**Background**

Anglers who cast lures from boats and banks with a one-handed casting rod want a round baitcasting reel: a revolving spool, wound by a crank through gears, on top of the rod. The thumb of the rod hand has to free the spool and brake the line, often in the rain and without looking.

**Goals**

- Hold at least 150 m of 0.30 mm line.
- Recover at least 300 mm of line per crank turn, with line wound to a 30 mm diameter.
- Let a hooked fish take line at a set pull, adjustable while winding from under 3 N to at least 35 N (at the same 30 mm).
- Free the spool with a thumb push of 15 N at most. It stays free at any crank position, and winding reconnects it within one crank turn.
- Let the angler set the spool's friction by hand, and add braking that grows with its speed.
- Lay line to within 2.5 mm of both spool flanges.
- Let the crank turn back by no more than 36 degrees.
- Let the owner take the spool out by hand.

**Constraints**

- The rod's seat has a bed 18 mm in diameter. Its hoods take a foot 58 to 64 mm long, 12 to 13 mm wide and about 1.2 mm thick at the tips.
- The spool's axis lies at most 32 mm above that bed.
- The round body, with any thumb control on its rim, is at most 80 mm across.
- Mass without line: 340 g at most.
- Line of 0.25 mm or more must not get behind the spool.
- Use is in fresh water, rain and splashes. The owner cleans and greases the reel.
- Volume is 30,000 a year. The maker produces small metal goods and assembles them by hand at benches, so no piece may need filing or sorting to fit.

## Design

**What the line asks of the drive**

I design for a peak of 40 N, to keep something over the 35 N asked. On line wound to 15 mm radius that is 40 × 15 = 600 N mm at the spool. The recovery target needs at least 300 / (2π × 15) = 3.2 spool turns per crank turn. I take 4:1, which gives 377 mm. The crank then carries 2.4 N m, or 69 N at a knob 35 mm out. At 5:1 the knob would need 86 N, which is a lot for fingertips.

For capacity I assume loosely crossed line that fills 60% of its space. Then 150 m of 0.30 mm line needs 17.7 cm³. A 39 mm spool with an 11 mm arbor and a bed that widens from 20.8 to 27.8 mm takes that at 16.3 mm radius, well below its lip.

**A frame round the spool, with the rod between its rims**

A die-cast frame would save riveting. In zinc with 1.5 mm walls, its two end rings alone would weigh about 45 g, and the spool's openings would still need boring. Two pressed rings in 1.2 mm aluminium 5052 weigh about 14 g, so I join those with four 6 mm stainless pillars, riveted over. Each ring has a 39.3 mm collar round a spool flange, which leaves 0.15 mm all round.

A foot outside the 64 mm rims would put the bed more than 33 mm from the axis, over the limit. I therefore set the foot between the plates, which stand 34 mm apart and leave room for the 18 mm seat. It is a phosphor bronze strip, 60 × 12.2 × 1.2 mm, pressed to the seat's curve and riveted into saddles in two pillars. The bed lies 27.3 mm from the reel's axis.

The gears settle the spool's place. Module 0.5 with 14 and 56 teeth gives 17.5 mm between centres. With the spool central, the 28.7 mm gear would reach 31.9 mm out, and the cover is only 31.0 mm in radius inside. Moving the spool 2.5 mm toward the rod's butt leaves the gear 1.6 mm clear.

**Slipping at a set pull**

The main gear turns freely on the drive shaft. Two leather washers clamp it between the ratchet and a keyed steel washer. Their mean friction radius is 8.1 mm, so with dry leather at a coefficient of 0.3 the clamp must be 2400 / (2 × 0.3 × 8.1) = 494 N. Two opposed disc springs go flat at about 500 N. Together they give 0.9 mm of travel, or 1.2 turns of the star on its M8 × 0.75 thread. A stack without springs would go from slack to locked in a small part of a turn.

The star must not creep as the crank turns. A sintered spacer, keyed to the shaft, is therefore the crank's journal in the cover's boss, and the star's sleeve touches nothing that stands still.

A twelve-tooth ratchet stops the crank every 30 degrees. At full drag its pawl takes about 2400 / 12.1 = 200 N. Pawl and ratchet are hard-rolled 301 strip.

**Freeing the spool**

I could disconnect the main gear, but it sits under up to 500 N of clamp. The pinion is free to slide, so I lift that off a 1.5 mm cross pin in the spool shaft, and its teeth stay in mesh. A slide with a bent button at the rim pushes its two legs under 32-degree ramps in an acetal yoke. The pinion needs 1.65 mm to clear the pin. The slide latches at 4.5 and 4.2 mm of stroke, where the ramps have risen 2.8 and 2.6 mm.

One latch would not do. The ratchet carries pins that trip it when winding starts, and a pin that happened to stand under its nose would keep it from catching. I use two latches on opposite sides of the crank's axis and three pins 120 degrees apart, so no crank position lifts both. In winding, the first lets go within 120 degrees and the second about 65 degrees later.

**Casting and laying line**

The spool shaft is hardened 420 stainless, in two 623 ball bearings. Fluted caps press shims on its ends to set the friction, and O-rings hold the caps where they are set. Two laminate blocks slide outward on a pin and rub a brass drum, harder as the speed rises.

The line guide needs a drive that reverses itself. A plain screw would need reversing gears, so I use a worm with one endless crossed groove, followed by a swivelling blade. Gearing it straight to the spool fails: over the 28.5 mm between them, even equal gears would reach nearly 41 mm from the reel's centre. A double idler on the left cover fits inside it. The guide travels 25.7 mm. The worm also turns during the cast, which costs some distance; I accept that for a simpler train.

**Making 30,000 a year**

- **Sheet:** covers are drawn from 0.8 mm aluminium with a 2.4 mm corner and pierced afterwards. Each locates on the frame by one round hole and one slot, so nothing needs fitting. Flat steel pieces are blanked, with webs at least as wide as the sheet is thick. The push slide is coated after bending.
- **Bar:** the shafts, bosses, sleeve and caps are turned. The spool's bore and line bed are cut in one chucking, so that they run true. The pinion is hobbed and hardened, and the main gear is hobbed in bronze.
- **Wire:** posts and studs are cold headed, with tails to rivet. The coil and torsion springs are wound.
- **Moulding and casting:** the yoke, small gears and worm bush are injection moulded, the knobs are compression moulded, and the carriage is die-cast zinc.
- **Bought:** bearings, snap rings, disc springs, O-rings, clips, the clutch, brake and trip pins, standard screws, the crank's washer, two kinds of rivet and the ceramic line eye.

**Order of assembly**

The keeper that shuts in the level wind goes on the left plate first, then the frame is riveted and the foot added. Carriage, guard tube, worm and follower go in, then the left cover with its idler, and the spool. The right side is built on its own plate. The guide pins must be riveted before the brake drum covers their tails. Clutch, ratchet, drag stack and cover follow, and three thumb screws hold the whole side to the frame. Spool caps, star, crank, cap nut and lock plate come last, in that order.

**Check against the brief**

- **Capacity:** met, at 16.3 mm line radius.
- **Recovery:** met, 377 mm.
- **Drag:** missed. Dry leather gives the whole range, from slack springs to 40 N, but I expect only 20 to 27 N once the washers get oily. Before release, greased washers of woven carbon fibre must therefore replace the leather, as their friction changes less with oil. Their pull must be measured greased, wet and dry, the disc springs matched to the lowest friction, and drive and frame checked at the highest pull. The model still has the leather washers and the disc springs chosen for them.
- **Thumb push:** to be tested. I estimate 11 N with greased ramps, but bare steel would take over 15 N dry, when the button might also stop just short of home. The push slide therefore has a bonded dry-lubricant coating, at the cost of one more operation. Its push and return must be measured without grease before release.
- **Staying free and reconnecting:** met, within about 185 degrees. With all play taken up and the spool at the end of its shift, the second latch alone leaves only about 0.3 mm between pinion and pin. That is as drawn: the tolerances of slide, latches, yoke and covers must still be added up against it before release.
- **Spool friction and braking:** provided; the braking is to be tested by casting.
- **Line lay:** met. The 2 mm eye lays line over 23.7 mm, so at 18 mm radius and full spool shift 2.0 mm stays bare.
- **Back-play:** met, 30 degrees plus about 3 in the keyed flats.
- **Spool removal:** met, with three thumb screws.
- **Foot and axis height:** length, thickness and height met, at 60, 1.2 and 27.3 mm. The width is 12.2 mm in the middle, but the tips narrow to 11.2, under the 12 asked. They must be widened, or proved in the hoods.
- **Body:** met, 70 mm across the button.
- **Mass:** met, 295 g.
- **Line behind the spool:** to be tested. The gap is 0.15 mm as drawn and about 0.20 with the covers' play taken up, but the riveted fits may add a few hundredths. Collar and spool need tolerances that keep it under 0.25.
- **Water:** materials suit it, but the housing is not sealed, so it relies on cleaning and grease.
- **Assembly without fitting:** the location holes and slots provide for it; to be tested on the first batch.

The 40 N is a peak, not a steady load. Under it the bronze gear's flanks, the spool shaft and the foot pillars at their saddles have a finite life, which must be worked out and then tested. Any that falls short needs a larger section or a stronger material. The clutch springs' hooks also need cycling on the first reels. The knobs pass 13 mm from the right spool cap, so they suit fingertips and not a full fist.

design.py (build123d, millimetres) builds the pieces and their assembly, and ends with product, the parts list, where each made piece names the folder of its shop programs. Its other words: bodies: what moves as one, the first standing still; joins: how the copies of a body hold; joints: a tree, each at 0 in the pose drawn; holds_by: the pair that keeps a setting, or hand, or load; stops: copies that meet at the end of a range; couples: gears, screws, belts and cables; followers: pushed along until they touch; springs: their two ends; order: each copy with the way it comes from, and how far; show: about six seconds of the product at work; stands: false if it is held, hung or bolted down; mounted: what a wall, door or bench holds; comes_out: pulls right out; pushed: stays until it is moved on; bends: pressed aside as the other moves; yearly: how many are made in a year; spec: the ratings, loads, sizes and flows of such a product; aside: pushed off its place meanwhile. Part 1 of 2:

FILE: design.py
"""Round baitcasting reel with star drag, rim-button clutch and level wind.

Reel axes: z along the spool toward the crank, y toward the foot, x toward the rod's butt.
"""
from math import acos, atan2, cos, degrees, dist, pi, radians, sin, tan

from build123d import *


def polar(r, angle, centre=(0, 0)):
    return centre[0] + r * cos(radians(angle)), centre[1] + r * sin(radians(angle))


# Fits
RUN, SLIP, TIGHT, KNURL = 0.04, 0.05, 0.03, 0.08  # diameters: running, riveted, pressed, and pressed on a knurl or in plastic
FLOAT, PLAY, LOOSE = 0.1, 0.2, 0.3  # room between turned, stamped and moulded pieces
SET_H, SET_OVER = 0.5, 0.9  # a riveted head: its height, and how much wider it is than its hole
BREAK = 0.2  # chamfers and punch corners
STRIP = 1.2  # end plates, mechanism plate, foot, slide and latch
M2_5, SCREW_L, TAP_DEPTH = (2.5, 0.45), 5, 5.5  # the covers' screws: diameter and pitch, length, and depth of their holes' threads
MOUTH_D, MOUTH_DEPTH = 2.55, 0.9  # a counterbore in those holes clears the plain neck under each screw's head

# Frame
BODY_D, FRAME_W = 64, 34
SPOOL_AT = (2.5, 0)
RING_D, RING_H = 39.3, 3  # the collar round each spool flange
PILLAR_D, PILLAR_R, PILLAR_HOLE = 6, 27, 5
FOOT_TIE_AT, FOOT_PILLAR_AT, REAR_TIE_AT = (polar(PILLAR_R, a) for a in (110, 70, 12))
FRONT_TIE_AT = polar(PILLAR_R, 240)
TIES = [FOOT_TIE_AT, REAR_TIE_AT, FRONT_TIE_AT]
TIE_END_D = 4  # the tapped ends that reach out to the covers
REGISTER_HOLE, REGISTER_H, REGISTER_LEAD = 3.4, 0.6, 0.2  # spigots on tie ends and posts locate the covers, each in one hole and one slot
REGISTER_SLOT, FREE_HOLE = 3.7, 3.6  # the slots' length, and the holes that locate nothing
FOOT_L, FOOT_W, FOOT_TIP_W, FOOT_FLAT, FOOT_CORNER = 60, 12.2, 11.2, 24, 2
FOOT_BOW_R = 450
SEAT_D, SEAT_Y = 18, 36.3  # the foot lies on an 18 mm rod reel seat, whose axis is this far off the reel's
RIVET_D, RIVET_HEAD_D, RIVET_HEAD = 2, 3.5, 0.8
FOOT_RISE = FOOT_PILLAR_AT[0] ** 2 / FOOT_BOW_R / 2  # of the bow, over each pillar

# Covers and what they carry
COVER_D, COVER_T, COVER_R = 63.6, 0.8, 2.4
RIGHT_DEPTH, LEFT_DEPTH = 12.6, 9.3
NOTCH_Y, NOTCH_W, NOTCH_H = -10.8, 10.6, 1.8
BOSS_HOLE, BOSS_D, BOSS_FLANGE, BOSS_H, BOSS_BORE = 13, 17, 1.6, 6.1, 8.8
BEARING_ID, BEARING_OD, BEARING_W, BEARING_RING = 3, 10, 4, 5.2
SNAP_WIRE, SNAP_GAP, SNAP_GROOVE_W, SNAP_Z = 0.8, 3, 0.9, 4.5
CAP_THREAD = (14, 0.5)
O_RING_ID, O_RING_CORD, GROOVE_Z, GROOVE_W, GROOVE_LAND_D = 12.5, 1, 2.5, 1.3, 13.3
CAP_D, CAP_Z, CAP_RIM, CAP_H, CAP_FLUTES, CAP_FLUTE_R, CAP_FLUTE_DEPTH = 18.4, 1.9, 5, 6.4, 12, 5, 0.8
CAP_BORE, CAP_SKIRT, CAP_DEPTH, CAP_RELIEF = 14.15, 2.1, 4.8, 0.9
SHIM_D, SHIM_T = 13.2, 0.3
TUBE_HOLE, TUBE_FLANGE_D, TUBE_FLANGE, TUBE_D, TUBE_H, TUBE_BORE, TUBE_FILLET = 14, 17.6, 1.6, 14.4, 9.5, 12, 1.2
THUMB_D, THUMB_H, THUMB_FLUTES, THUMB_FLUTE_D, THUMB_SLOT = 5.2, 4.8, 12, 1, 1.3

# Levels along the spool
PLATE_Z = FRAME_W / 2 + STRIP  # outer face of an end plate
DECK = PLATE_Z + STRIP  # outer face of the mechanism plate
RIGHT_FACE, LEFT_FACE = DECK + RIGHT_DEPTH, -PLATE_Z - LEFT_DEPTH
ROOM = RIGHT_DEPTH - COVER_T

# Spool and centrifugal brake
SPOOL_D, SPOOL_W, ARBOR_D, ARBOR_W, ARBOR_FILLET, RIM_W, RIM_T = 39, 32.4, 11, 20.8, 2.5, 2.3, 1.2
RECESS_D, RECESS_Z, RIM_Z = 21, 12.6, 14.8
AXLE_D, AXLE_RIGHT, AXLE_LEFT, AXLE_KNURL_Z, AXLE_COLLAR_D, AXLE_COLLAR_END = 4, 19.7, -25.4, 7.6, 5, 16.4
END_PLAY = 0.2  # between each of the shaft's shoulders and its bearing
JOURNAL_D = BEARING_ID - 0.01
AXLE_TIP = CAP_Z + CAP_DEPTH - SHIM_T  # beyond each cover's face
PIN_D, CLUTCH_PIN_L, CLUTCH_PIN_Z, BRAKE_PIN_L, BRAKE_PIN_Z = 1.5, 6, 17.8, 16, 14.9
BLOCK_D, BLOCK_BORE, BLOCK_L, BLOCK_R = 3.2, 1.8, 4, 4.8
DRUM_D, DRUM_H, DRUM_T, DRUM_HOLE, DRUM_BORE = 20, 5.1, 0.8, 9, 7.5

# Drive, 4 : 1, and drag
MODULE, PINION_TEETH, GEAR_TEETH, SHIFT, BACKLASH = 0.5, 14, 56, 0.3, 0.06
DRIVE_AT = polar(MODULE * (PINION_TEETH + GEAR_TEETH) / 2, 180, SPOOL_AT)
PINION_Z, PINION_HEAD_D, PINION_HEAD, PINION_NECK_D, PINION_NECK, PINION_FACE = 16.9, 6, 4.4, 4.6, 2, 5
PINION_BORE, SOCKET_D, SOCKET_DEPTH, DOG_W, DOG_DEPTH = 3.5, 4.3, 3.2, 1.9, 2.3
SPINDLE_D, COLLAR_D, COLLAR_T, SPINDLE_END = 3.5, 6.5, 0.7, 1.6
DRIVE_JOURNAL, DRIVE_STEM_D = 6, 3.1  # the drive shaft runs on the root of its post and in the drive boss
CLIP_GROOVE, CLIP_D, CLIP_T = 2.3, 6, 0.6
SHAFT_THREAD, SHAFT_FLATS, SHAFT_FLANGE_D, SHAFT_FLANGE, SHAFT_THREAD_L = (8, 0.75), 6, 10.6, 1.1, 17
RATCHET_D, RATCHET_ROOT, RATCHET_T, RATCHET_TEETH, RATCHET_LAND = 26, 22.4, 1.5, 12, 4
TRIP_R, TRIP_D, TRIP_L, TRIP_PINS = 9, 2, 3, 3  # an odd number, so that they never lift both latches at once
TRIPS = [polar(TRIP_R, 360 * k / TRIP_PINS) for k in range(TRIP_PINS)]
WASHER_D, WASHER_BORE, WASHER_T, KEY_WASHER_T = 22, 8.2, 1, 1.5
GEAR_FACE, GEAR_WEB, GEAR_RECESS_D = 4.4, 2, 23
DISC_D, DISC_T, DISC_FREE, DISC_H = 16, 0.6, 1.05, 0.95  # heights free and as set; flat, at 500 N, they give the full drag
SLEEVE_D, SLEEVE_SPIGOT_D, SLEEVE_L = 11.5, 10.5, 6.5
CRANK_WASHER_D, CRANK_WASHER_T = 14, 1
RATCHET_Z = DECK + COLLAR_T + SHAFT_FLANGE
GEAR_Z = RATCHET_Z + RATCHET_T + WASHER_T
KEY_WASHER_Z = GEAR_Z + GEAR_WEB + WASHER_T
SPACER_Z = KEY_WASHER_Z + KEY_WASHER_T + 2 * DISC_H

# Star, crank and knobs
STAR_Z, STAR_T, STAR_ARMS, STAR_POINT_R, STAR_ROOT_R, STAR_TIP_R, STAR_EDGE = 45, 2.5, 5, 28, 10.3, 2, 0.4
CRANK_Z, CRANK_T, CRANK_R, CRANK_HUB_D, CRANK_NECK_D, CRANK_PAD_D = 48.9, 2.5, 35, 17, 6, 10
CRANK_FLATS = 5  # 8 x 5 crank hole
WINDOW_END, WINDOW_END_W, WINDOW_TAPER, WINDOW_LONG, WINDOW_SHORT = 24.6, 2.6, 10, 14, 9.4
NUT_AF, NUT_HEX, NUT_D, NUT_H, NUT_FILLET = 12, 1.8, 9.2, 7.7, 1.2
NUT_GRIP, NUT_THREAD, NUT_BORE = 4.6, 5.7, 6.9
LOCK_D, LOCK_T, LOCK_SCREW_X, LOCK_END_D = 18, 1.5, 11.7, 6
KNOB_L, KNOB_MOUTH_D, KNOB_MOUTH = 26.4, 6.8, 3.5
KNOB_STEM = [(5, 0), (6.4, 2.4), (6.3, 5), (5, 11), (5.2, 15), (6.8, 18.5)]  # radius, height
KNOB_HEAD_D, KNOB_HEAD_R = 18.8, 4.1
KNOB_PIN_D, KNOB_PIN_HEAD_D, KNOB_PIN_HEAD, KNOB_BORE, KNOB_PIN_HOLE = 5, 6.2, 1.5, 5.3, 4
CRANK_FACE = CRANK_Z + CRANK_T
SHAFT_TOP = CRANK_FACE + NUT_GRIP
SLEEVE_Z = STAR_Z + STAR_T - SLEEVE_L
SHAFT_CLIP_Z, PAWL_CLIP_Z = SHAFT_TOP + FLOAT, RATCHET_Z + RATCHET_T + PLAY

# Clutch
YOKE_SPAN = 35
YOKE_POSTS = [(SPOOL_AT[0], y) for y in (YOKE_SPAN / 2, -YOKE_SPAN / 2)]
GUIDE_POST_AT = (12, 7.4)
BUTTON_ANGLE, BUTTON_R, BUTTON_W, BUTTON_H, BUTTON_CORNER = -19, 38, 8.4, 5.5, 1.2
POST_D, POST_NECK_D, POST_COLLAR_D, POST_COLLAR, POST_HOLE = 4, 3.2, 6, 2, 2.3
GUIDE_STUDS, STUD_L = [(23, -9), (20.4, GUIDE_POST_AT[1])], 4.2  # the first guides the slide on the button's line; each carries a spring, close under a clip
GUIDE_PIN_X, GUIDE_PIN_D = -1.5, 3.2  # one inside each of the slide's two tongues, so that neither latch can slew it
STROKE, RAMP = 4.8, 32  # ramps, guides and latches are greased
LEG_IN, LEG_OUT, LEG_L, TONGUE_X, TONGUE_Y, TONGUE_TIP = 5.2, 7.7, 4.3, -2.5, 9.2, 1.8
SLIDE_W, SLIDE_FRONT, SLIDE_MOUTH, SLIDE_SIDE, SLIDE_REAR, FINGER_Y, FINGER_TIP = 24, (12.7, -3.4), 19.5, 24, 27.2, 21.8, 0.6
YOKE_FRONT, YOKE_REAR, YOKE_H, YOKE_WALL, YOKE_EYE_D, YOKE_FORK_D, YOKE_BRIDGE_D = -3, 2.4, 4.1, 1.4, 7, 9, 13
YOKE_SPRING_D, YOKE_SPRING_WIRE, YOKE_SPRING_FREE = 5.2, 0.35, 8.3
LATCH_HUB_D, LATCH_TAIL, LATCH_TAIL_D, LATCH_BAR, LATCH_REST = 7.2, (-14.5, 5.2), 3.2, (0.4, 3), 9
LATCH_NOSE, LATCH_NOSE_R = [(-14, 4.6), (-16, 8.8), (-19.6, 7.4)], 0.8  # a trip pin cams it out from either side
HOOK_AT, HOOK_W, CATCH, UNDERCUT = (9.5, -1.5), 2.2, 0.9, 0.2
HELD = 4.5, 4.2  # the stroke at which each latch holds: the slide moves on from the first to the second
WIRE_HOLE, SLIDE_HOLE_AT, LATCH_ANCHOR_AT, LATCH_PUSH_X = 1.5, (22.4, -3.5), (28.6, -1.5), 7.5
CLUTCH_WIRE, LATCH_WIRE, CLUTCH_COIL_D, CLUTCH_PITCH, LATCH_PITCH, LATCH_COILS = 0.6, 0.5, 4.7, 0.65, 0.52, 3
SPRING_HOLE, SPRING_HOLES, SPRING_SLOT = 4, [(9.3, side * 13.4) for side in (1, -1)], 2.6  # the springs' hooks reach on through the mechanism plate, so they stay hooked when a coil cocks
GUIDE_PINS = [(GUIDE_PIN_X, side * (TONGUE_Y - (GUIDE_PIN_D + PLAY) / 2)) for side in (-1, 1)]
FLUSH_RIVETS = [*GUIDE_STUDS, *GUIDE_PINS]  # the end plate and the brake drum lie behind these
LIFT = STROKE * tan(radians(RAMP))
LEG_BEND_X = SPOOL_AT[0] + YOKE_FRONT + (LEG_L + (2 * STRIP - POST_COLLAR) * cos(radians(RAMP))) / sin(radians(RAMP))  # the legs' ends lie on the yoke's ramps

# Anti-reverse
PAWL_ANGLE, PAWL_R, PAWL_REACH, PAWL_HUB_D, PAWL_NOSE = 102, 18.6, 43, 8.2, 2.6
PAWL_AT, PAWL_TURN = polar(PAWL_R, PAWL_ANGLE, DRIVE_AT), PAWL_ANGLE - PAWL_REACH - 90
PAWL_TIP = polar(PAWL_R, PAWL_REACH - 90, (0, RATCHET_ROOT / 2 + FLOAT))
PAWL_BACK = (PAWL_TIP[0], PAWL_TIP[1] + PAWL_NOSE), (0, PAWL_HUB_D / 2 - BREAK)
PAWL_SEAT_D, PAWL_ANCHOR_AT, PAWL_WIRE, PAWL_COIL_D, PAWL_PITCH = 5.4, (-14.5, 22), 0.4, 6.1, 0.52
PAWL_PUSH, PAWL_HOOK = 0.4, 4.8  # the spring's hook bears so far along the pawl's back, clear of the latch, and stands well above it

# Level wind
WORM_ANGLE, GUARD_D, KEEPER_RIVET_AT = 173, 7.92, polar(26, 156)
SMALL_TEETH, IDLER_TEETH, IDLER_SMALL_TEETH, PLASTIC_BACKLASH = 16, 56, 26, 0.1
IDLER_AT = polar(MODULE * (SMALL_TEETH + IDLER_TEETH) / 2, WORM_ANGLE, SPOOL_AT)
WORM_AT = polar(MODULE * (SMALL_TEETH + IDLER_SMALL_TEETH) / 2, WORM_ANGLE, IDLER_AT)
SMALL_FACE, SMALL_BORE, SMALL_FLAT = 3, 3.5, 1.5
IDLER_BORE, IDLER_HUB_D, IDLER_HUB, IDLER_FACE, IDLER_RECESS_D, IDLER_SEAT_D, IDLER_SEAT = 3.6, 6.6, 1.2, 2, 9.2, 5, 0.6
GUARD_HOLE, GUARD_KEY, GUARD_BORE, GUARD_WINDOW, GUARD_CUT = 8, 3, 6.2, 30, 2.1
BUSH_SEAT, BUSH_BORE, BUSH_L, WORM_BEARING = 6.3, 4.15, 2.5, 3  # the worm runs in the bush and in the guard's closed end
GATE_POCKET_W, GATE_POCKET = 1.6, 0.6  # sinks the bush's gate, since each of its faces seats or runs
WORM_D, WORM_ROOT, WORM_LEAD, WORM_TURNS, WORM_GROOVE, WORM_END = 5.5, 3.6, 7, 4, 0.8, -22.3
WORM_EASE = 120  # degrees over which the lead falls to nothing at each end
KEEPER_T, KEEPER_D, KEEPER_END_D, KEEPER_PIVOT_D, KEEPER_HEAD_D, KEEPER_SWING = 0.8, 9.4, 6.5, 3, 5, 75
CARRIAGE_D, CARRIAGE_L, CARRIAGE_W, ARM_T, KNEE_Y, FORK_W, DRAFT = 10.6, 7, 6, 2.5, -20, 9.4, 1
EYE_AT, EYE_HOLE, EYE_D, EYE_FLARE, EYE_L, EYE_FLANGE_D, EYE_FLANGE = (2, -16), 4, 2, 3.2, 3.5, 5, 0.7
FOLLOWER_ANGLE, FOLLOWER_BOSS, FOLLOWER_BOSS_W, FOLLOWER_D, FOLLOWER_TIP = 75, 14.7, 7, 3.4, 2.05
BLADE_T, BLADE_LAND, BLADE_H, BLADE_ANGLE, CRESCENT_R = 0.55, 0.1, 0.8, 26, 2.5
PLUG_THREAD, PLUG_L, PLUG_D, PLUG_H, PLUG_SLOT = (4, 0.5), 6.5, 5.6, 1.4, 0.8
IDLER_CLIP = IDLER_SEAT + IDLER_HUB + IDLER_FACE + SMALL_FACE + PLAY
WORM_BODY = PLATE_Z - BUSH_L - FLOAT
TURN_Z = WORM_LEAD * (WORM_TURNS - WORM_EASE / 360) / 2  # the guide's travel each way
ARM_ANGLE = degrees(atan2(FRONT_TIE_AT[1] - WORM_AT[1], FRONT_TIE_AT[0] - WORM_AT[0]))

LEAN, CRANK_ANGLE, STAR_ANGLE, CARRIAGE_Z = 14.8, -47, 47, 10.4


# Features that many pieces share
def step(d, z0, z1, mode=Mode.ADD, at=(0, 0)):
    """A round step, or a bore, between two levels."""
    with Locations((*at, (z0 + z1) / 2)):
        Cylinder(d / 2, abs(z1 - z0), mode=mode)


def bore(d, z0, z1, at=(0, 0)):
    step(d, z0, z1, Mode.SUBTRACT, at)


def rivet_end(hole, z, grip):
    """A spigot from the shoulder at z through a sheet, and the head set behind it."""
    step(hole - SLIP, z, z + grip)
    step(hole + SET_OVER, z + grip, z + grip + SET_H * grip / abs(grip))


def flush_end():
    """A spigot through the mechanism plate, set flush in a countersink."""
    step(POST_HOLE - SLIP, 0, -STRIP)
    with Locations((0, 0, -STRIP)):
        Cone((POST_HOLE + SET_OVER) / 2, (POST_HOLE - SLIP) / 2, (SET_OVER + SLIP) / 2, align=(Align.CENTER, Align.CENTER, Align.MIN))


def tapped(thread, z, depth):
    """A blind tapped hole, drilled three pitches deeper."""
    d, pitch = thread
    bore(d, z, z + depth)
    bore(d - pitch, z, z + depth + 3 * pitch * depth / abs(depth))


def cover_seat(z, way):
    """The end of a pillar or post on which a cover lies at z: a spigot with a lead-in, counterbored and tapped for the screw."""
    d, top = REGISTER_HOLE - FLOAT, z + way * REGISTER_H
    step(d, z, top - way * REGISTER_LEAD)
    with Locations(Plane((0, 0, top - way * REGISTER_LEAD / 2), z_dir=(0, 0, way))):
        Cone(d / 2, (d - BREAK) / 2, REGISTER_LEAD)
    bore(MOUTH_D, top, top - way * MOUTH_DEPTH)
    tapped(M2_5, top, -way * TAP_DEPTH)


def clip_seat(d, groove):
    """A pivot that ends in a clip's groove."""
    step(d, 0, groove)
    step(CLIP_GROOVE, groove, groove + SPINDLE_END)
    step(d, groove + CLIP_T + SLIP, groove + SPINDLE_END)


def slot(width, top, depth, length, angle=0):
    with Locations((0, 0, top)):
        Box(length, width, 2 * depth, rotation=(0, 0, angle), mode=Mode.SUBTRACT)


def rim(part, d, z):
    """The round edge of that diameter at that level."""
    return [e for e in part.edges().filter_by(GeomType.CIRCLE) if abs(2 * e.radius - d) < 1e-3 and abs(e.arc_center.Z - z) < 1e-3]


def holes(d, places, side=1):
    with Locations([(x, side * y) for x, y in places]):
        Circle(d / 2, mode=Mode.SUBTRACT)


def double_d(d, flats):
    with BuildSketch() as s:
        Circle(d / 2)
        Rectangle(d, flats, mode=Mode.INTERSECT)
    return s.sketch


def single_d(d, flat):
    """A circle with a flat on +x, so far from its centre."""
    with BuildSketch() as s:
        Circle(d / 2)
        split(bisect_by=Plane.YZ.offset(flat), keep=Keep.BOTTOM)
    return s.sketch


def link(d0, d1, end):
    """Two rounds, one at the origin and one at end, joined by their tangents."""
    way, spread = degrees(atan2(end[1], end[0])), degrees(acos((d0 - d1) / 2 / dist((0, 0), end)))
    with BuildSketch() as s:
        with BuildLine():
            near = ThreePointArc(*(polar(d0 / 2, way + a) for a in (spread, 180, -spread)))
            far = ThreePointArc(*(polar(d1 / 2, way + a, end) for a in (-spread, 0, spread)))
            Line(near @ 1, far @ 0)
            Line(far @ 1, near @ 0)
        make_face()
    return s.sketch


def tip_d(teeth, shift=0):
    return MODULE * (teeth + 2 + 2 * shift)


def gear(teeth, backlash, shift=0):
    """Involute teeth of 20 degrees, the first on +x."""
    pressure, pitch, tip = radians(20), MODULE * teeth / 2, tip_d(teeth, shift) / 2
    base, root = pitch * cos(pressure), tip - 2.25 * MODULE
    thick = MODULE * (pi / 2 + 2 * shift * tan(pressure)) - backlash
    start = max(base, root)
    flank = [(r, degrees(thick / 2 / pitch + tan(pressure) - pressure - tan(acos(base / r)) + acos(base / r))) for r in (start, (start + tip) / 2, tip)]
    edges = []
    for k in range(teeth):
        a, b = 360 * k / teeth, 360 * (k + 1) / teeth
        up, down = [polar(r, a - w) for r, w in flank], [polar(r, a + w) for r, w in flank[::-1]]
        gap = [down[-1], polar(root, a + flank[0][1]), polar(root, b - flank[0][1]), polar(start, b - flank[0][1])]
        edges += [Edge.make_three_point_arc(*up), Edge.make_line(up[-1], down[0]), Edge.make_three_point_arc(*down)]
        edges += [Edge.make_line(p, q) for p, q in zip(gap, gap[1:]) if dist(p, q) > 1e-6]
    return Face(Wire(edges))


def flange(angle, length, width, corner):
    """A lug of STRIP bent up along y at the origin, running on toward +x."""
    with BuildPart() as p:
        with BuildSketch(Plane.YZ):
            Rectangle(width, STRIP, align=(Align.CENTER, Align.MIN))
        hinge = Axis((0, 0, 2 * STRIP), (0, -1, 0))
        revolve(axis=hinge, revolution_arc=angle)
        with BuildSketch() as leg:
            Rectangle(length, width, align=(Align.MIN, Align.CENTER))
            if corner:
                fillet(leg.vertices().group_by(Axis.X)[-1], corner)
        add(extrude(amount=STRIP, mode=Mode.PRIVATE).rotate(hinge, angle))
    return p.part


# Frame
def end_plate_form():
    """The flat ring and its collar, about the spool's axis."""
    with BuildPart() as p:
        with BuildSketch(Plane.XZ) as s:
            r = RING_D / 2
            Polygon((r, -RING_H), (r + STRIP, -RING_H), (r + STRIP, 0), (BODY_D, 0), (BODY_D, STRIP), (r, STRIP), align=None)
            fillet(s.vertices().sort_by_distance((r, STRIP))[0], 2 * STRIP)
            fillet(s.vertices().sort_by_distance((r + STRIP, 0))[0], STRIP)
        revolve(axis=Axis.Z)
    return p.part.moved(Pos(SPOOL_AT))

def plate_holes(side):
    """Diameter and places of each kind of punched hole."""
    return [(PILLAR_HOLE, [*TIES, FOOT_PILLAR_AT]), (SPINDLE_D + 2 * SET_OVER, [PAWL_AT]) if side > 0 else (RIVET_D + FLOAT, [KEEPER_RIVET_AT])]

def guard_hole(side):
    """The guard slides in through the left plate, and its flat keys it in the right."""
    with BuildSketch() as s:
        with Locations(Pos(WORM_AT[0], side * WORM_AT[1]) * Rot(Z=FOLLOWER_ANGLE)):
            add(single_d(GUARD_HOLE, GUARD_KEY + SLIP)) if side > 0 else Circle(GUARD_HOLE / 2)
    return s.sketch


def make_end_plate(side):
    with BuildPart() as p:
        add(end_plate_form())
        with BuildSketch():
            Circle(BODY_D / 2)
            for d, places in plate_holes(side):
                holes(d, places, side)
            add(guard_hole(side), mode=Mode.SUBTRACT)
        extrude(amount=RING_H, both=True, mode=Mode.INTERSECT)
    return p.part


def make_right_plate():
    return make_end_plate(1)


def make_left_plate():
    return make_end_plate(-1)


def make_pillar(tie, saddle):
    with BuildPart() as p:
        step(PILLAR_D, -FRAME_W / 2, FRAME_W / 2)
        for side in (1, -1):
            rivet_end(PILLAR_HOLE, side * FRAME_W / 2, side * STRIP)
        if tie:
            step(TIE_END_D, LEFT_FACE + COVER_T, RIGHT_FACE - COVER_T)
            cover_seat(LEFT_FACE + COVER_T, -1)
            cover_seat(RIGHT_FACE - COVER_T, 1)
        if saddle:
            with Locations((0, SEAT_Y - FOOT_PILLAR_AT[1], 0)):
                Cylinder(SEAT_D / 2 + STRIP, PILLAR_D, rotation=(0, 90, 0), mode=Mode.SUBTRACT)
            Cylinder(RIVET_D / 2, PILLAR_D + 1, rotation=(90, 0, 0), mode=Mode.SUBTRACT)
    return p.part


def make_tie_pillar():
    return make_pillar(tie=True, saddle=False)


def make_foot_tie_pillar():
    return make_pillar(tie=True, saddle=True)


def make_foot_pillar():
    return make_pillar(tie=False, saddle=True)


def foot_plan(spread=1):
    with BuildSketch() as s:
        half = [(FOOT_L / 2, -FOOT_TIP_W / 2), (FOOT_L / 2, FOOT_TIP_W / 2), (FOOT_FLAT / 2, FOOT_W / 2), (-FOOT_FLAT / 2, FOOT_W / 2)]
        Polygon(*[(k * x, k * y * spread) for k in (1, -1) for x, y in half], align=None)
        fillet([v for v in s.vertices() if abs(v.X) > FOOT_FLAT], FOOT_CORNER)
    return s.sketch


def foot_form(inner, outer):
    """A trough between two radii about the seat's axis, with the foot's slight bow."""
    with BuildPart() as p:
        for x in (-0.75 * FOOT_L, 0, 0.75 * FOOT_L):
            with BuildSketch(Plane.YZ.offset(x)):
                with BuildLine():
                    arcs = [CenterArc((0, SEAT_D / 2 + x * x / FOOT_BOW_R / 2), r, -170, 160) for r in (inner, outer)]
                    for end in (0, 1):
                        Line(arcs[0] @ end, arcs[1] @ end)
                make_face()
        loft()
    return p.part


def make_foot():
    """The hollow side, which lies on the rod seat, is up; its floor is at z = 0."""
    with BuildPart() as p:
        add(foot_form(SEAT_D / 2, SEAT_D / 2 + STRIP))
        extrude(foot_plan(), amount=SEAT_D, both=True, mode=Mode.INTERSECT)
        for x, _ in (FOOT_TIE_AT, FOOT_PILLAR_AT):
            with Locations((x, 0, FOOT_RISE + STRIP)):
                CounterSinkHole(RIVET_D / 2, RIVET_HEAD_D / 2 + STRIP, counter_sink_angle=90)
    return p.part


def make_foot_rivet():
    """Its tail is set round the pillar's back."""
    pillar = SEAT_Y - SEAT_D / 2 - FOOT_PILLAR_AT[1]
    back = pillar + PILLAR_D / 2
    with BuildPart() as p:
        step(RIVET_HEAD_D, -back - RIVET_HEAD, -pillar)
        with Locations((0, 0, -pillar)):
            Cylinder(PILLAR_D / 2, PILLAR_D, rotation=(90, 0, 0), mode=Mode.SUBTRACT)
        step(RIVET_D, -back - RIVET_HEAD, 0)
        Cone(RIVET_D / 2, RIVET_HEAD_D / 2, (RIVET_HEAD_D - RIVET_D) / 2, align=(Align.CENTER, Align.CENTER, Align.MAX))
    return p.part


# Covers
def cup(d, depth, radius):
    with BuildPart() as p:
        step(d, 0, depth)
        fillet(rim(p, d, depth), radius)
    return p.part


def cover_holes(side):
    if side > 0:
        return [(BOSS_HOLE, [SPOOL_AT]), (TUBE_HOLE, [DRIVE_AT]), (REGISTER_HOLE, [REAR_TIE_AT, YOKE_POSTS[0]]), (FREE_HOLE, [FOOT_TIE_AT, GUIDE_POST_AT])]
    return [(BOSS_HOLE, [SPOOL_AT]), (SPINDLE_D, [IDLER_AT]), (REGISTER_HOLE, [REAR_TIE_AT]), (FREE_HOLE, [FOOT_TIE_AT])]


def cover_slots(side):
    """Each points at its round hole. One pair locates a cover on the frame, the other the mechanism plate under the right cover."""
    ties = REAR_TIE_AT, FRONT_TIE_AT
    with BuildSketch() as s:
        for (u, v), (x, y) in [ties, YOKE_POSTS] if side > 0 else [ties]:
            with Locations((x, side * y)):
                SlotOverall(REGISTER_SLOT, REGISTER_HOLE, side * degrees(atan2(v - y, u - x)))
    return s.sketch


def make_cover(side, depth):
    with BuildPart() as p:
        add(cup(COVER_D, depth, COVER_R))
        add(cup(COVER_D - 2 * COVER_T, depth - COVER_T, COVER_R - COVER_T), mode=Mode.SUBTRACT)
        for d, places in cover_holes(side):
            for x, y in places:
                bore(d, depth - COVER_T, depth, (x, side * y))
        extrude(cover_slots(side), amount=depth, mode=Mode.SUBTRACT)
        if side > 0:  # the way out for the push slide
            with Locations((COVER_D / 2, NOTCH_Y, 0)):
                Box(COVER_D / 3, NOTCH_W, 2 * NOTCH_H, mode=Mode.SUBTRACT)
    return p.part


def make_right_cover():
    return make_cover(1, RIGHT_DEPTH)


def make_left_cover():
    return make_cover(-1, LEFT_DEPTH)


def make_bearing_boss():
    with BuildPart() as p:
        rivet_end(BOSS_HOLE, 0, -COVER_T)
        step(BOSS_D, 0, BOSS_FLANGE)
        step(GROOVE_LAND_D, 0, GROOVE_Z)
        step(O_RING_ID, 0, BOSS_H)
        step(CAP_THREAD[0], GROOVE_Z + GROOVE_W, BOSS_H)
        chamfer(rim(p, BOSS_D, BOSS_FLANGE) + rim(p, CAP_THREAD[0], BOSS_H), 0.3)
        bore(BOSS_BORE, -BOSS_H, BOSS_H)
        bore(BEARING_OD, 0, BOSS_H)
        bore(BEARING_OD + SNAP_WIRE, SNAP_Z - SNAP_GROOVE_W / 2, SNAP_Z + SNAP_GROOVE_W / 2)
    return p.part


def make_drive_boss():
    with BuildPart() as p:
        rivet_end(TUBE_HOLE, 0, -COVER_T)
        step(TUBE_FLANGE_D, 0, TUBE_FLANGE)
        step(TUBE_D, 0, TUBE_H)
        chamfer(rim(p, TUBE_FLANGE_D, TUBE_FLANGE) + rim(p, TUBE_D, TUBE_H), 0.3)
        fillet(rim(p, TUBE_D, TUBE_FLANGE), TUBE_FILLET)
        bore(TUBE_BORE, -TUBE_H, TUBE_H)
    return p.part


def cap_blank():
    with BuildPart() as p:
        with BuildSketch(Plane.XZ):
            with BuildLine():
                Polyline((0, CAP_H), (0, 0), (CAP_D / 2, 0), (CAP_D / 2, CAP_RIM))
                TangentArc((0, CAP_H), (CAP_D / 2, CAP_RIM), tangent=(1, 0))
            make_face()
        revolve(axis=Axis.Z)
        bore(CAP_BORE, 0, CAP_SKIRT)
        chamfer(rim(p, CAP_BORE, 0), BREAK)  # leads the O-ring in
        bore(CAP_THREAD[0], 0, CAP_DEPTH)
        bore(CAP_BORE, CAP_DEPTH - CAP_RELIEF, CAP_DEPTH)
    return p.part


def make_spool_cap():
    with BuildPart() as p:
        add(cap_blank())
        with PolarLocations(CAP_D / 2 - CAP_FLUTE_DEPTH + CAP_FLUTE_R, CAP_FLUTES, start_angle=180 / CAP_FLUTES):
            Cylinder(CAP_FLUTE_R, 2 * CAP_H, mode=Mode.SUBTRACT)
    return p.part


def make_thumb_screw():
    with BuildPart() as p:
        with BuildSketch():
            Circle(THUMB_D / 2)
            with PolarLocations(THUMB_D / 2 + THUMB_FLUTE_D / 5, THUMB_FLUTES, start_angle=180 / THUMB_FLUTES):
                Circle(THUMB_FLUTE_D / 2, mode=Mode.SUBTRACT)
        extrude(amount=THUMB_H)
        step(M2_5[0], -SCREW_L, 0)
        slot(THUMB_SLOT, THUMB_H, THUMB_SLOT, THUMB_D)
    return p.part


def make_ring(d, hole, height):
    with BuildPart() as p:
        step(d, 0, height)
        if hole:
            bore(hole, 0, height)
    return p.part


def make_thrust_shim():
    return make_ring(SHIM_D, 0, SHIM_T)


# Spool
def make_spool():
    with BuildPart() as p:
        with BuildSketch(Plane.XZ) as s:
            r = SPOOL_D / 2
            half = [(ARBOR_D / 2, ARBOR_W / 2), (r, SPOOL_W / 2 - RIM_W), (r, SPOOL_W / 2), (r - RIM_T, SPOOL_W / 2),
                    (r - RIM_T, RIM_Z), (RECESS_D / 2, RECESS_Z), (AXLE_D / 2, RECESS_Z)]
            Polygon(*half, *[(x, -z) for x, z in half[::-1]], align=None)
            fillet(s.vertices().group_by(Axis.X)[1], ARBOR_FILLET)
        revolve(axis=Axis.Z)
        chamfer(rim(p, AXLE_D, RECESS_Z), BREAK)  # leads the knurl in
    return p.part


def gear_seat(z, end):
    """The knurled seat of a small gear, with its flat on +x, which runs out at the level end."""
    step(SMALL_BORE + KNURL, z, z + SMALL_FACE)
    with Locations((SMALL_FLAT, 0, end)):
        Box(AXLE_D, AXLE_D, z + SMALL_FACE - end, align=(Align.MIN, Align.CENTER, Align.MIN), mode=Mode.SUBTRACT)


def make_spool_shaft(stock=0):
    """Stock is left on the diameters that are ground."""
    with BuildPart() as p:
        step(JOURNAL_D + stock, LEFT_FACE - AXLE_TIP, RIGHT_FACE + AXLE_TIP)
        chamfer(p.edges().filter_by(GeomType.CIRCLE), 0.6)
        step(PINION_BORE - RUN + stock, 0, RIGHT_FACE - END_PLAY)
        step(SMALL_BORE - FLOAT, LEFT_FACE + END_PLAY, 0)
        step(AXLE_D - 0.01 + stock, AXLE_LEFT + SMALL_FACE, AXLE_KNURL_Z)  # the spool slides on here
        step(AXLE_D + KNURL, AXLE_KNURL_Z, AXLE_RIGHT)  # and is pressed over a knurl up to the collar
        step(AXLE_COLLAR_D, RECESS_Z, AXLE_COLLAR_END)
        gear_seat(AXLE_LEFT, LEFT_FACE + END_PLAY)
        for z, way in ((CLUTCH_PIN_Z, (0, 90, 0)), (BRAKE_PIN_Z, (90, 0, 0))):
            with Locations((0, 0, z)):
                Cylinder(PIN_D / 2, 2 * AXLE_D, rotation=way, mode=Mode.SUBTRACT)
    return p.part


def make_brake_block():
    return make_ring(BLOCK_D, BLOCK_BORE, BLOCK_L)


def make_brake_drum():
    with BuildPart() as p:
        step(DRUM_D, -DRUM_H, 0)
        rivet_end(DRUM_HOLE, 0, STRIP)
        bore(DRUM_D - 2 * DRUM_T, -DRUM_H, -DRUM_T)
        bore(DRUM_BORE, -DRUM_H, DRUM_H)
    return p.part


# Mechanism plate and its posts
def make_mechanism_plate():
    with BuildPart() as p:
        with BuildSketch():
            Circle(BODY_D / 2)
            holes(PILLAR_HOLE + SET_OVER + 2 * PLAY, [*TIES, FOOT_PILLAR_AT])
            holes(DRUM_HOLE, [SPOOL_AT])
            holes(SPINDLE_D, [DRIVE_AT, PAWL_AT])
            holes(POST_HOLE, [*YOKE_POSTS, GUIDE_POST_AT])
            holes(WIRE_HOLE, [PAWL_ANCHOR_AT, LATCH_ANCHOR_AT])
            holes(SPRING_HOLE, SPRING_HOLES)
            with Locations((SLIDE_HOLE_AT[0] - STROKE / 2, SLIDE_HOLE_AT[1])):
                SlotCenterToCenter(STROKE, SPRING_SLOT, mode=Mode.SUBTRACT)
        extrude(amount=STRIP)
        with Locations([Pos(xy) * Rot(X=180) for xy in FLUSH_RIVETS]):
            CounterSinkHole(POST_HOLE / 2, (POST_HOLE + SET_OVER) / 2, counter_sink_angle=90)
    return p.part


def make_spindle(seat_d, seat, groove, sheet):
    """A riveted pivot with a seat below and a clip's groove above."""
    with BuildPart() as p:
        rivet_end(SPINDLE_D, 0, -sheet)
        step(seat_d, 0, seat)
        clip_seat(SPINDLE_D - SLIP, groove)
    return p.part


def make_pawl_post():
    return make_spindle(PAWL_SEAT_D, RATCHET_Z - DECK, PAWL_CLIP_Z - DECK, STRIP)


def make_idler_stud():
    return make_spindle(IDLER_SEAT_D, IDLER_SEAT, IDLER_CLIP, COVER_T)


def make_drive_post():
    with BuildPart() as p:
        rivet_end(SPINDLE_D, 0, -STRIP)
        step(COLLAR_D, 0, COLLAR_T)
        step(SPINDLE_D - SLIP, 0, DRIVE_JOURNAL)
        clip_seat(DRIVE_STEM_D, SHAFT_CLIP_Z - DECK)
    return p.part


def post_foot():
    """A neck, and the collar that holds the slide or a latch down."""
    step(POST_NECK_D, 0, POST_COLLAR)
    step(POST_COLLAR_D, STRIP + PLAY, POST_COLLAR)


def make_post():
    with BuildPart() as p:
        rivet_end(POST_HOLE, 0, -STRIP)
        post_foot()
        step(POST_D, POST_COLLAR, ROOM)
        cover_seat(ROOM, 1)
    return p.part


def make_guide_stud():
    with BuildPart() as p:
        flush_end()
        post_foot()
        clip_seat(POST_NECK_D, STUD_L)
    return p.part


def make_guide_pin():
    with BuildPart() as p:
        flush_end()
        step(GUIDE_PIN_D, 0, STRIP + PLAY)
    return p.part


# Clutch
def turned(point, angle, centre=(0, 0)):
    return polar(dist((0, 0), point), angle + degrees(atan2(point[1], point[0])), centre)


def slide_half(held):
    """The corners of the slide's half on -y: the root of a leg, and the finger with the catch for a latch."""
    pivot, relief = YOKE_POSTS[1], LEG_BEND_X + STRIP / 2
    (x, y), floor, catch = turned(HOOK_AT, LATCH_REST, pivot), pivot[1] + HOOK_AT[1], pivot[0] + HOOK_AT[0] + held
    return [SLIDE_FRONT, (relief, -LEG_IN), (LEG_BEND_X, -LEG_IN), (LEG_BEND_X, -LEG_OUT), (relief, -LEG_OUT), (relief, -SLIDE_W / 2),
            (SLIDE_MOUTH, -SLIDE_W / 2), (SLIDE_MOUTH, floor), (catch, floor), (catch + UNDERCUT, floor + CATCH), (x + BREAK, y), (x - FINGER_TIP, y), (x - FINGER_TIP, -FINGER_Y),
            (SLIDE_MOUTH + STRIP, -FINGER_Y), (SLIDE_SIDE, floor)]


def slide_flat():
    """The part of the slide that stays flat: fingers, tongues, slots and the button's stem."""
    stem = lambda r, side: turned((r, side * BUTTON_W / 2), BUTTON_ANGLE)
    bend, (x, y) = BUTTON_R - 2 * STRIP, GUIDE_STUDS[0]
    with BuildSketch() as s:
        Polygon(*slide_half(HELD[0]), stem(SLIDE_REAR, -1), stem(bend, -1), stem(bend, 1), stem(SLIDE_REAR, 1), (SLIDE_SIDE, 0),
                *[(u, -v) for u, v in slide_half(HELD[1])[::-1]], align=None)
        root = LEG_BEND_X + STRIP / 2
        tongue = Polygon((root, -TONGUE_Y), (TONGUE_X, -TONGUE_Y), (TONGUE_X, -TONGUE_Y - TONGUE_TIP), (root, -SLIDE_W / 2), align=None)
        mirror(tongue, about=Plane.XZ)
        with Locations((x + STROKE / 2, y)):
            SlotOverall(STROKE + POST_NECK_D, POST_NECK_D + PLAY, mode=Mode.SUBTRACT)
        with Locations((GUIDE_POST_AT[0] + SLIDE_SIDE / 2, GUIDE_POST_AT[1])):  # open to the rear
            SlotCenterToCenter(SLIDE_SIDE, POST_NECK_D + LOOSE, mode=Mode.SUBTRACT)
        holes(WIRE_HOLE, [SLIDE_HOLE_AT])
    return s.sketch


def make_push_slide():
    """Coated all over with a bonded dry lubricant once it is bent."""
    with BuildPart() as p:
        extrude(slide_flat(), amount=STRIP)
        with Locations([Pos(LEG_BEND_X, side * (LEG_IN + LEG_OUT) / 2) * Rot(Z=180) for side in (1, -1)]):
            add(flange(90 - RAMP, LEG_L, LEG_OUT - LEG_IN, 0))
        with Locations(Rot(Z=BUTTON_ANGLE) * Pos(BUTTON_R - 2 * STRIP, 0)):
            add(flange(90, BUTTON_H - 2 * STRIP, BUTTON_W, BUTTON_CORNER))
    return p.part

def make_latch():
    """As it lies when latched, about its pivot."""
    (x, y), (low, high) = HOOK_AT, LATCH_BAR
    with BuildPart() as p:
        with BuildSketch() as s:
            Polygon((0, low), (x + UNDERCUT * (low - y) / CATCH, low), (x, y), (x + HOOK_W, y), (x + HOOK_W, high), (0, high), align=None)
            fillet(s.vertices(), BREAK)
            add(link(LATCH_HUB_D, LATCH_TAIL_D, LATCH_TAIL))
            with BuildSketch():
                Polygon(*LATCH_NOSE, align=None)
                offset(amount=LATCH_NOSE_R)
            holes(POST_NECK_D + PLAY, [(0, 0)])
        extrude(amount=STRIP)
    return p.part

def make_yoke():
    with BuildPart() as p:
        with BuildSketch():
            with Locations(((YOKE_FRONT + YOKE_REAR) / 2, 0)):
                Rectangle(YOKE_REAR - YOKE_FRONT, YOKE_SPAN)
            with Locations((0, YOKE_SPAN / 2), (0, -YOKE_SPAN / 2)):
                Circle(YOKE_EYE_D / 2)
            with BuildSketch():  # the bridge behind the pinion
                Circle(YOKE_BRIDGE_D / 2)
                Rectangle(YOKE_BRIDGE_D, 2 * (LEG_IN - LOOSE), align=(Align.MIN, Align.CENTER), mode=Mode.INTERSECT)
        extrude(amount=YOKE_H, taper=DRAFT)
        with BuildSketch(Plane.XY.offset(PINION_NECK - PLAY)):  # room for the pinion's teeth
            with Locations((YOKE_FRONT, 0)):
                SlotCenterToCenter(-2 * YOKE_FRONT, YOKE_FORK_D)
        extrude(amount=YOKE_H, mode=Mode.SUBTRACT)
        with BuildSketch():
            with Locations((YOKE_FRONT, 0)):
                SlotCenterToCenter(-2 * YOKE_FRONT, PINION_NECK_D + 2 * PLAY)
            with Locations((0, YOKE_SPAN / 2), (0, -YOKE_SPAN / 2)):
                Circle((POST_D + LOOSE) / 2)
        extrude(amount=YOKE_H, mode=Mode.SUBTRACT)
        with Locations([((YOKE_FRONT + YOKE_REAR) / 2, side * (LEG_OUT + YOKE_SPAN / 2 - POST_D / 2) / 2, 0) for side in (1, -1)]):  # cored to the wall
            Box(YOKE_REAR - YOKE_FRONT - 2 * YOKE_WALL, POST_D, 2 * (YOKE_H - YOKE_WALL), mode=Mode.SUBTRACT)
        for side in (1, -1):  # the ramps for the slide's legs
            with BuildSketch(Plane.XZ.offset(side * (LEG_IN + LEG_OUT) / 2)):
                run = YOKE_REAR - YOKE_FRONT
                Polygon((YOKE_FRONT, 0), (YOKE_REAR, 0), (YOKE_REAR, run * tan(radians(RAMP))), align=None)
            extrude(amount=(LEG_OUT - LEG_IN) / 2 + LOOSE, both=True, mode=Mode.SUBTRACT)
    return p.part


def make_yoke_spring():
    return make_ring(YOKE_SPRING_D, YOKE_SPRING_D - 2 * YOKE_SPRING_WIRE, ROOM - POST_COLLAR - YOKE_H)


class TorsionSpring:
    """Wire that comes from the hook at first, winds up round a stud at centre and leaves for the hook at last."""

    def __init__(self, wire, coil, pitch, centre, first, last, z, tips, coils=2):
        self.wire, self.r, self.pitch, self.z, self.tips, self.bend = wire, coil / 2, pitch, z, tips, 1.5 * wire
        self.hooks = [(x - centre[0], y - centre[1]) for x, y in (first, last)]
        self.way_in, self.way_out = (degrees(atan2(y, x) + side * (pi / 2 + acos(self.r / dist((0, 0), (x, y)))) + (side < 0) * pi) for (x, y), side in zip(self.hooks, (1, -1)))
        self.wrap = (self.way_out - self.way_in) % 360 + 360 * coils
        self.top = z + pitch * self.wrap / 360

    def make(self):
        ends = Vector(*polar(self.r, self.way_in - 90), self.z), Vector(*polar(self.r, self.way_out - 90), self.top)
        with BuildPart() as p:
            step(2 * self.r + self.wire, self.z - self.wire / 2, self.top + self.wire / 2)
            bore(2 * self.r - self.wire, self.z - self.wire, self.top + self.wire)
            for end, hook, tip in zip(ends, self.hooks, self.tips):
                with BuildLine() as leg:
                    FilletPolyline(end, (*hook, end.Z), (*hook, tip), radius=self.bend)
                with BuildSketch(leg.wire() ^ 0):
                    Circle(self.wire / 2 - 0.002)
                sweep(path=leg.wire())
        return p.part


def latch_push(wire, side):
    """Where a spring's hook bears on a latch's bar."""
    x, y = turned((LATCH_PUSH_X, LATCH_BAR[1] + wire / 2), LATCH_REST, YOKE_POSTS[1])
    return x, -side * y


CLUTCH_SPRING = TorsionSpring(CLUTCH_WIRE, CLUTCH_COIL_D, CLUTCH_PITCH, GUIDE_STUDS[1], polar((WIRE_HOLE - CLUTCH_WIRE) / 2, 0, SLIDE_HOLE_AT),
                              latch_push(CLUTCH_WIRE, 1), POST_COLLAR + CLUTCH_WIRE * 0.6, (-STRIP, -2 * STRIP))
LATCH_SPRING = TorsionSpring(LATCH_WIRE, CLUTCH_COIL_D, LATCH_PITCH, GUIDE_STUDS[0], latch_push(LATCH_WIRE, -1),
                             polar((WIRE_HOLE - LATCH_WIRE) / 2, -35, LATCH_ANCHOR_AT), POST_COLLAR + LATCH_WIRE * 0.6, (-STRIP, -STRIP), LATCH_COILS)
PAWL_SPRING = TorsionSpring(PAWL_WIRE, PAWL_COIL_D, PAWL_PITCH, PAWL_AT, polar((WIRE_HOLE - PAWL_WIRE) / 2, 105, PAWL_ANCHOR_AT),
                            turned((PAWL_TIP[0] * PAWL_PUSH, PAWL_BACK[0][1] * PAWL_PUSH + PAWL_BACK[1][1] * (1 - PAWL_PUSH) + PAWL_WIRE / 2), PAWL_TURN, PAWL_AT), PAWL_WIRE * 0.6, (-1, PAWL_HOOK))


def make_clutch_spring():
    return CLUTCH_SPRING.make()


def make_latch_spring():
    return LATCH_SPRING.make()


def make_pawl_spring():
    return PAWL_SPRING.make()


# Drive and drag
def make_pinion():
    teeth = PINION_HEAD + PINION_NECK
    with BuildPart() as p:
        step(PINION_HEAD_D, 0, PINION_HEAD)
        step(PINION_NECK_D, 0, teeth)
        with BuildSketch(Plane.XY.offset(teeth)):
            add(gear(PINION_TEETH, BACKLASH, SHIFT))
        extrude(amount=PINION_FACE)
        bore(PINION_BORE, 0, teeth + PINION_FACE)
        bore(SOCKET_D, 0, SOCKET_DEPTH)
        for angle in (0, 90):
            slot(DOG_W, 0, DOG_DEPTH, PINION_HEAD_D, angle)
    return p.part


def make_main_gear():
    with BuildPart() as p:
        extrude(gear(GEAR_TEETH, BACKLASH, -SHIFT), amount=GEAR_FACE)
        bore(SHAFT_THREAD[0], 0, GEAR_FACE)
        bore(GEAR_RECESS_D, GEAR_WEB, GEAR_FACE)
    return p.part


def make_drive_shaft():
    """Its flange's outer face, on which the ratchet stands, is at z = 0."""
    d, top = SHAFT_THREAD[0], SHAFT_TOP - RATCHET_Z
    with BuildPart() as p:
        step(d - RUN, 0, top)
        step(d, top - SHAFT_THREAD_L, top)
        chamfer(rim(p, d, top), 0.5)
        for flats, z in ((SHAFT_FLATS, 0), (CRANK_FLATS, CRANK_Z - RATCHET_Z)):
            with Locations([(0, side * (flats + d) / 2, z) for side in (1, -1)]):
                Box(d, d, top, align=(Align.CENTER, Align.CENTER, Align.MIN), mode=Mode.SUBTRACT)
        step(SHAFT_FLANGE_D, -SHAFT_FLANGE, 0)
        bore(SPINDLE_D, -SHAFT_FLANGE, top)
    return p.part


def make_ratchet():
    pitch = 360 / RATCHET_TEETH
    with BuildPart() as p:
        with BuildSketch() as s:
            Polygon(*[polar(d / 2, (k + 0.5) * pitch + a) for k in range(RATCHET_TEETH) for d, a in ((RATCHET_D, -RATCHET_LAND), (RATCHET_D, 0), (RATCHET_ROOT, 0))], align=None)
            fillet(s.vertices(), BREAK)
            add(double_d(SHAFT_THREAD[0] + SLIP, SHAFT_FLATS + SLIP), mode=Mode.SUBTRACT)
            holes(TRIP_D - TIGHT, TRIPS)
        extrude(amount=RATCHET_T)
    return p.part


def make_pawl():
    """About its pivot; the nose points along +x, the ratchet lies toward -y."""
    x, y = PAWL_TIP
    with BuildPart() as p:
        with BuildSketch() as s:
            Polygon((0, y + PAWL_NOSE / 2), (x / 2, y + PAWL_NOSE / 2), PAWL_TIP, *PAWL_BACK, align=None)
            fillet(s.vertices(), BREAK)
            Circle(PAWL_HUB_D / 2)
            holes(SPINDLE_D + FLOAT, [(0, 0)])
        extrude(amount=RATCHET_T)
    return p.part


def make_friction_washer():
    return make_ring(WASHER_D, WASHER_BORE, WASHER_T)


def keyed_hole():
    """Slides on the drive shaft's flats."""
    with BuildSketch() as s:
        add(double_d(SHAFT_THREAD[0] + FLOAT, SHAFT_FLATS + FLOAT))
        fillet(s.vertices(), BREAK)
    return s.sketch


def make_keyed_ring(d, height):
    with BuildPart() as p:
        step(d, 0, height)
        extrude(keyed_hole(), amount=height, mode=Mode.SUBTRACT)
    return p.part


def make_key_washer():
    return make_keyed_ring(WASHER_D, KEY_WASHER_T)


def make_spacer():
    """The crank's journal in the drive boss. It is keyed to the shaft, so its friction doesn't reach the star."""
    return make_keyed_ring(TUBE_BORE - FLOAT, SLEEVE_Z - SPACER_Z)


def make_sleeve():
    """The star's threaded hub, clear of the drive boss."""
    with BuildPart() as p:
        step(SLEEVE_D, 0, SLEEVE_L - STAR_T)
        step(SLEEVE_SPIGOT_D + KNURL, 0, SLEEVE_L)
        bore(SHAFT_THREAD[0], 0, SLEEVE_L)
    return p.part


def star_outline():
    with BuildSketch() as s:
        Polygon(*[polar((STAR_POINT_R, STAR_ROOT_R)[k % 2], 180 * k / STAR_ARMS) for k in range(2 * STAR_ARMS)], align=None)
        fillet([v for v in s.vertices() if Vector(v).length > 2 * STAR_ROOT_R], STAR_TIP_R)
        fillet([v for v in s.vertices() if Vector(v).length < STAR_ROOT_R + 1], STAR_T / 2)
    return s.sketch


def make_star():
    with BuildPart() as p:
        extrude(star_outline(), amount=STAR_T)
        fillet(p.edges().group_by(Axis.Z)[-1], STAR_EDGE)
        bore(SLEEVE_SPIGOT_D, 0, STAR_T)
    return p.part


def make_crank():
    with BuildPart() as p:
        with BuildSketch() as s:
            for x in (CRANK_R, -CRANK_R):
                add(link(CRANK_HUB_D, CRANK_NECK_D, (x, 0)))
            with Locations((CRANK_R, 0), (-CRANK_R, 0)):
                Circle(CRANK_PAD_D / 2)
            fillet([v for v in s.vertices() if CRANK_R / 2 < abs(v.X) < CRANK_R], CRANK_T)
            for side, length in ((1, WINDOW_SHORT), (-1, WINDOW_LONG)):  # the lock screw shortens one window
                with BuildSketch(mode=Mode.SUBTRACT) as window:
                    with Locations((side * (WINDOW_END - length / 2), 0)):
                        Trapezoid(WINDOW_END_W + 2 * length * tan(radians(WINDOW_TAPER)), length, 90 - WINDOW_TAPER, rotation=-90 * side)
                    fillet(window.vertices(), CRANK_T / 2)
            add(double_d(SHAFT_THREAD[0] + FLOAT, CRANK_FLATS + FLOAT), mode=Mode.SUBTRACT)
            holes(KNOB_PIN_HOLE, [(CRANK_R, 0), (-CRANK_R, 0)])
            holes(M2_5[0], [(LOCK_SCREW_X, 0)])
        extrude(amount=CRANK_T)
    return p.part


def make_knob():
    with BuildPart() as p:
        with BuildSketch(Plane.XZ):
            with BuildLine():
                Spline(*KNOB_STEM)
                crown = (KNOB_HEAD_D / 2 - KNOB_HEAD_R, KNOB_L)
                TangentArc(crown, KNOB_STEM[-1], tangent=(1, 0))
                Polyline(crown, (0, KNOB_L), (0, 0), KNOB_STEM[0])
            make_face()
        revolve(axis=Axis.Z)
        bore(KNOB_BORE, 0, KNOB_L)
        bore(KNOB_MOUTH_D, KNOB_L - KNOB_MOUTH, KNOB_L)
    return p.part


def make_knob_pin():
    head = KNOB_L - KNOB_MOUTH + 2 * PLAY
    with BuildPart() as p:
        rivet_end(KNOB_PIN_HOLE, 0, -CRANK_T)
        step(KNOB_PIN_D, 0, head)
        step(KNOB_PIN_HEAD_D, head, head + KNOB_PIN_HEAD)
        fillet(rim(p, KNOB_PIN_HEAD_D, head + KNOB_PIN_HEAD), KNOB_PIN_HEAD / 2)
    return p.part


def make_cap_nut():
    with BuildPart() as p:
        with BuildSketch():
            RegularPolygon(NUT_AF / 2, 6, major_radius=False)
        extrude(amount=NUT_HEX)
        step(NUT_D, 0, NUT_H)
        fillet(rim(p, NUT_D, NUT_H), 0.5)
        fillet(rim(p, NUT_D, NUT_HEX), NUT_FILLET)
        bore(SHAFT_THREAD[0], 0, NUT_THREAD)
        bore(SHAFT_THREAD[0] - 0.8, 0, NUT_BORE)
    return p.part


def make_lock_plate():
    with BuildPart() as p:
        with BuildSketch():
            add(link(LOCK_D, LOCK_END_D, (LOCK_SCREW_X, 0)))
            for angle in (0, 30):
                RegularPolygon((NUT_AF + LOOSE) / 2, 6, major_radius=False, rotation=angle, mode=Mode.SUBTRACT)
            holes(M2_5[0] + PLAY, [(LOCK_SCREW_X, 0)])
        extrude(amount=LOCK_T)
    return p.part


# Level wind
def make_small_gear():
    with BuildPart() as p:
        with BuildSketch():
            add(gear(SMALL_TEETH, PLASTIC_BACKLASH))
            add(single_d(SMALL_BORE, SMALL_FLAT), mode=Mode.SUBTRACT)
        extrude(amount=SMALL_FACE)
    return p.part
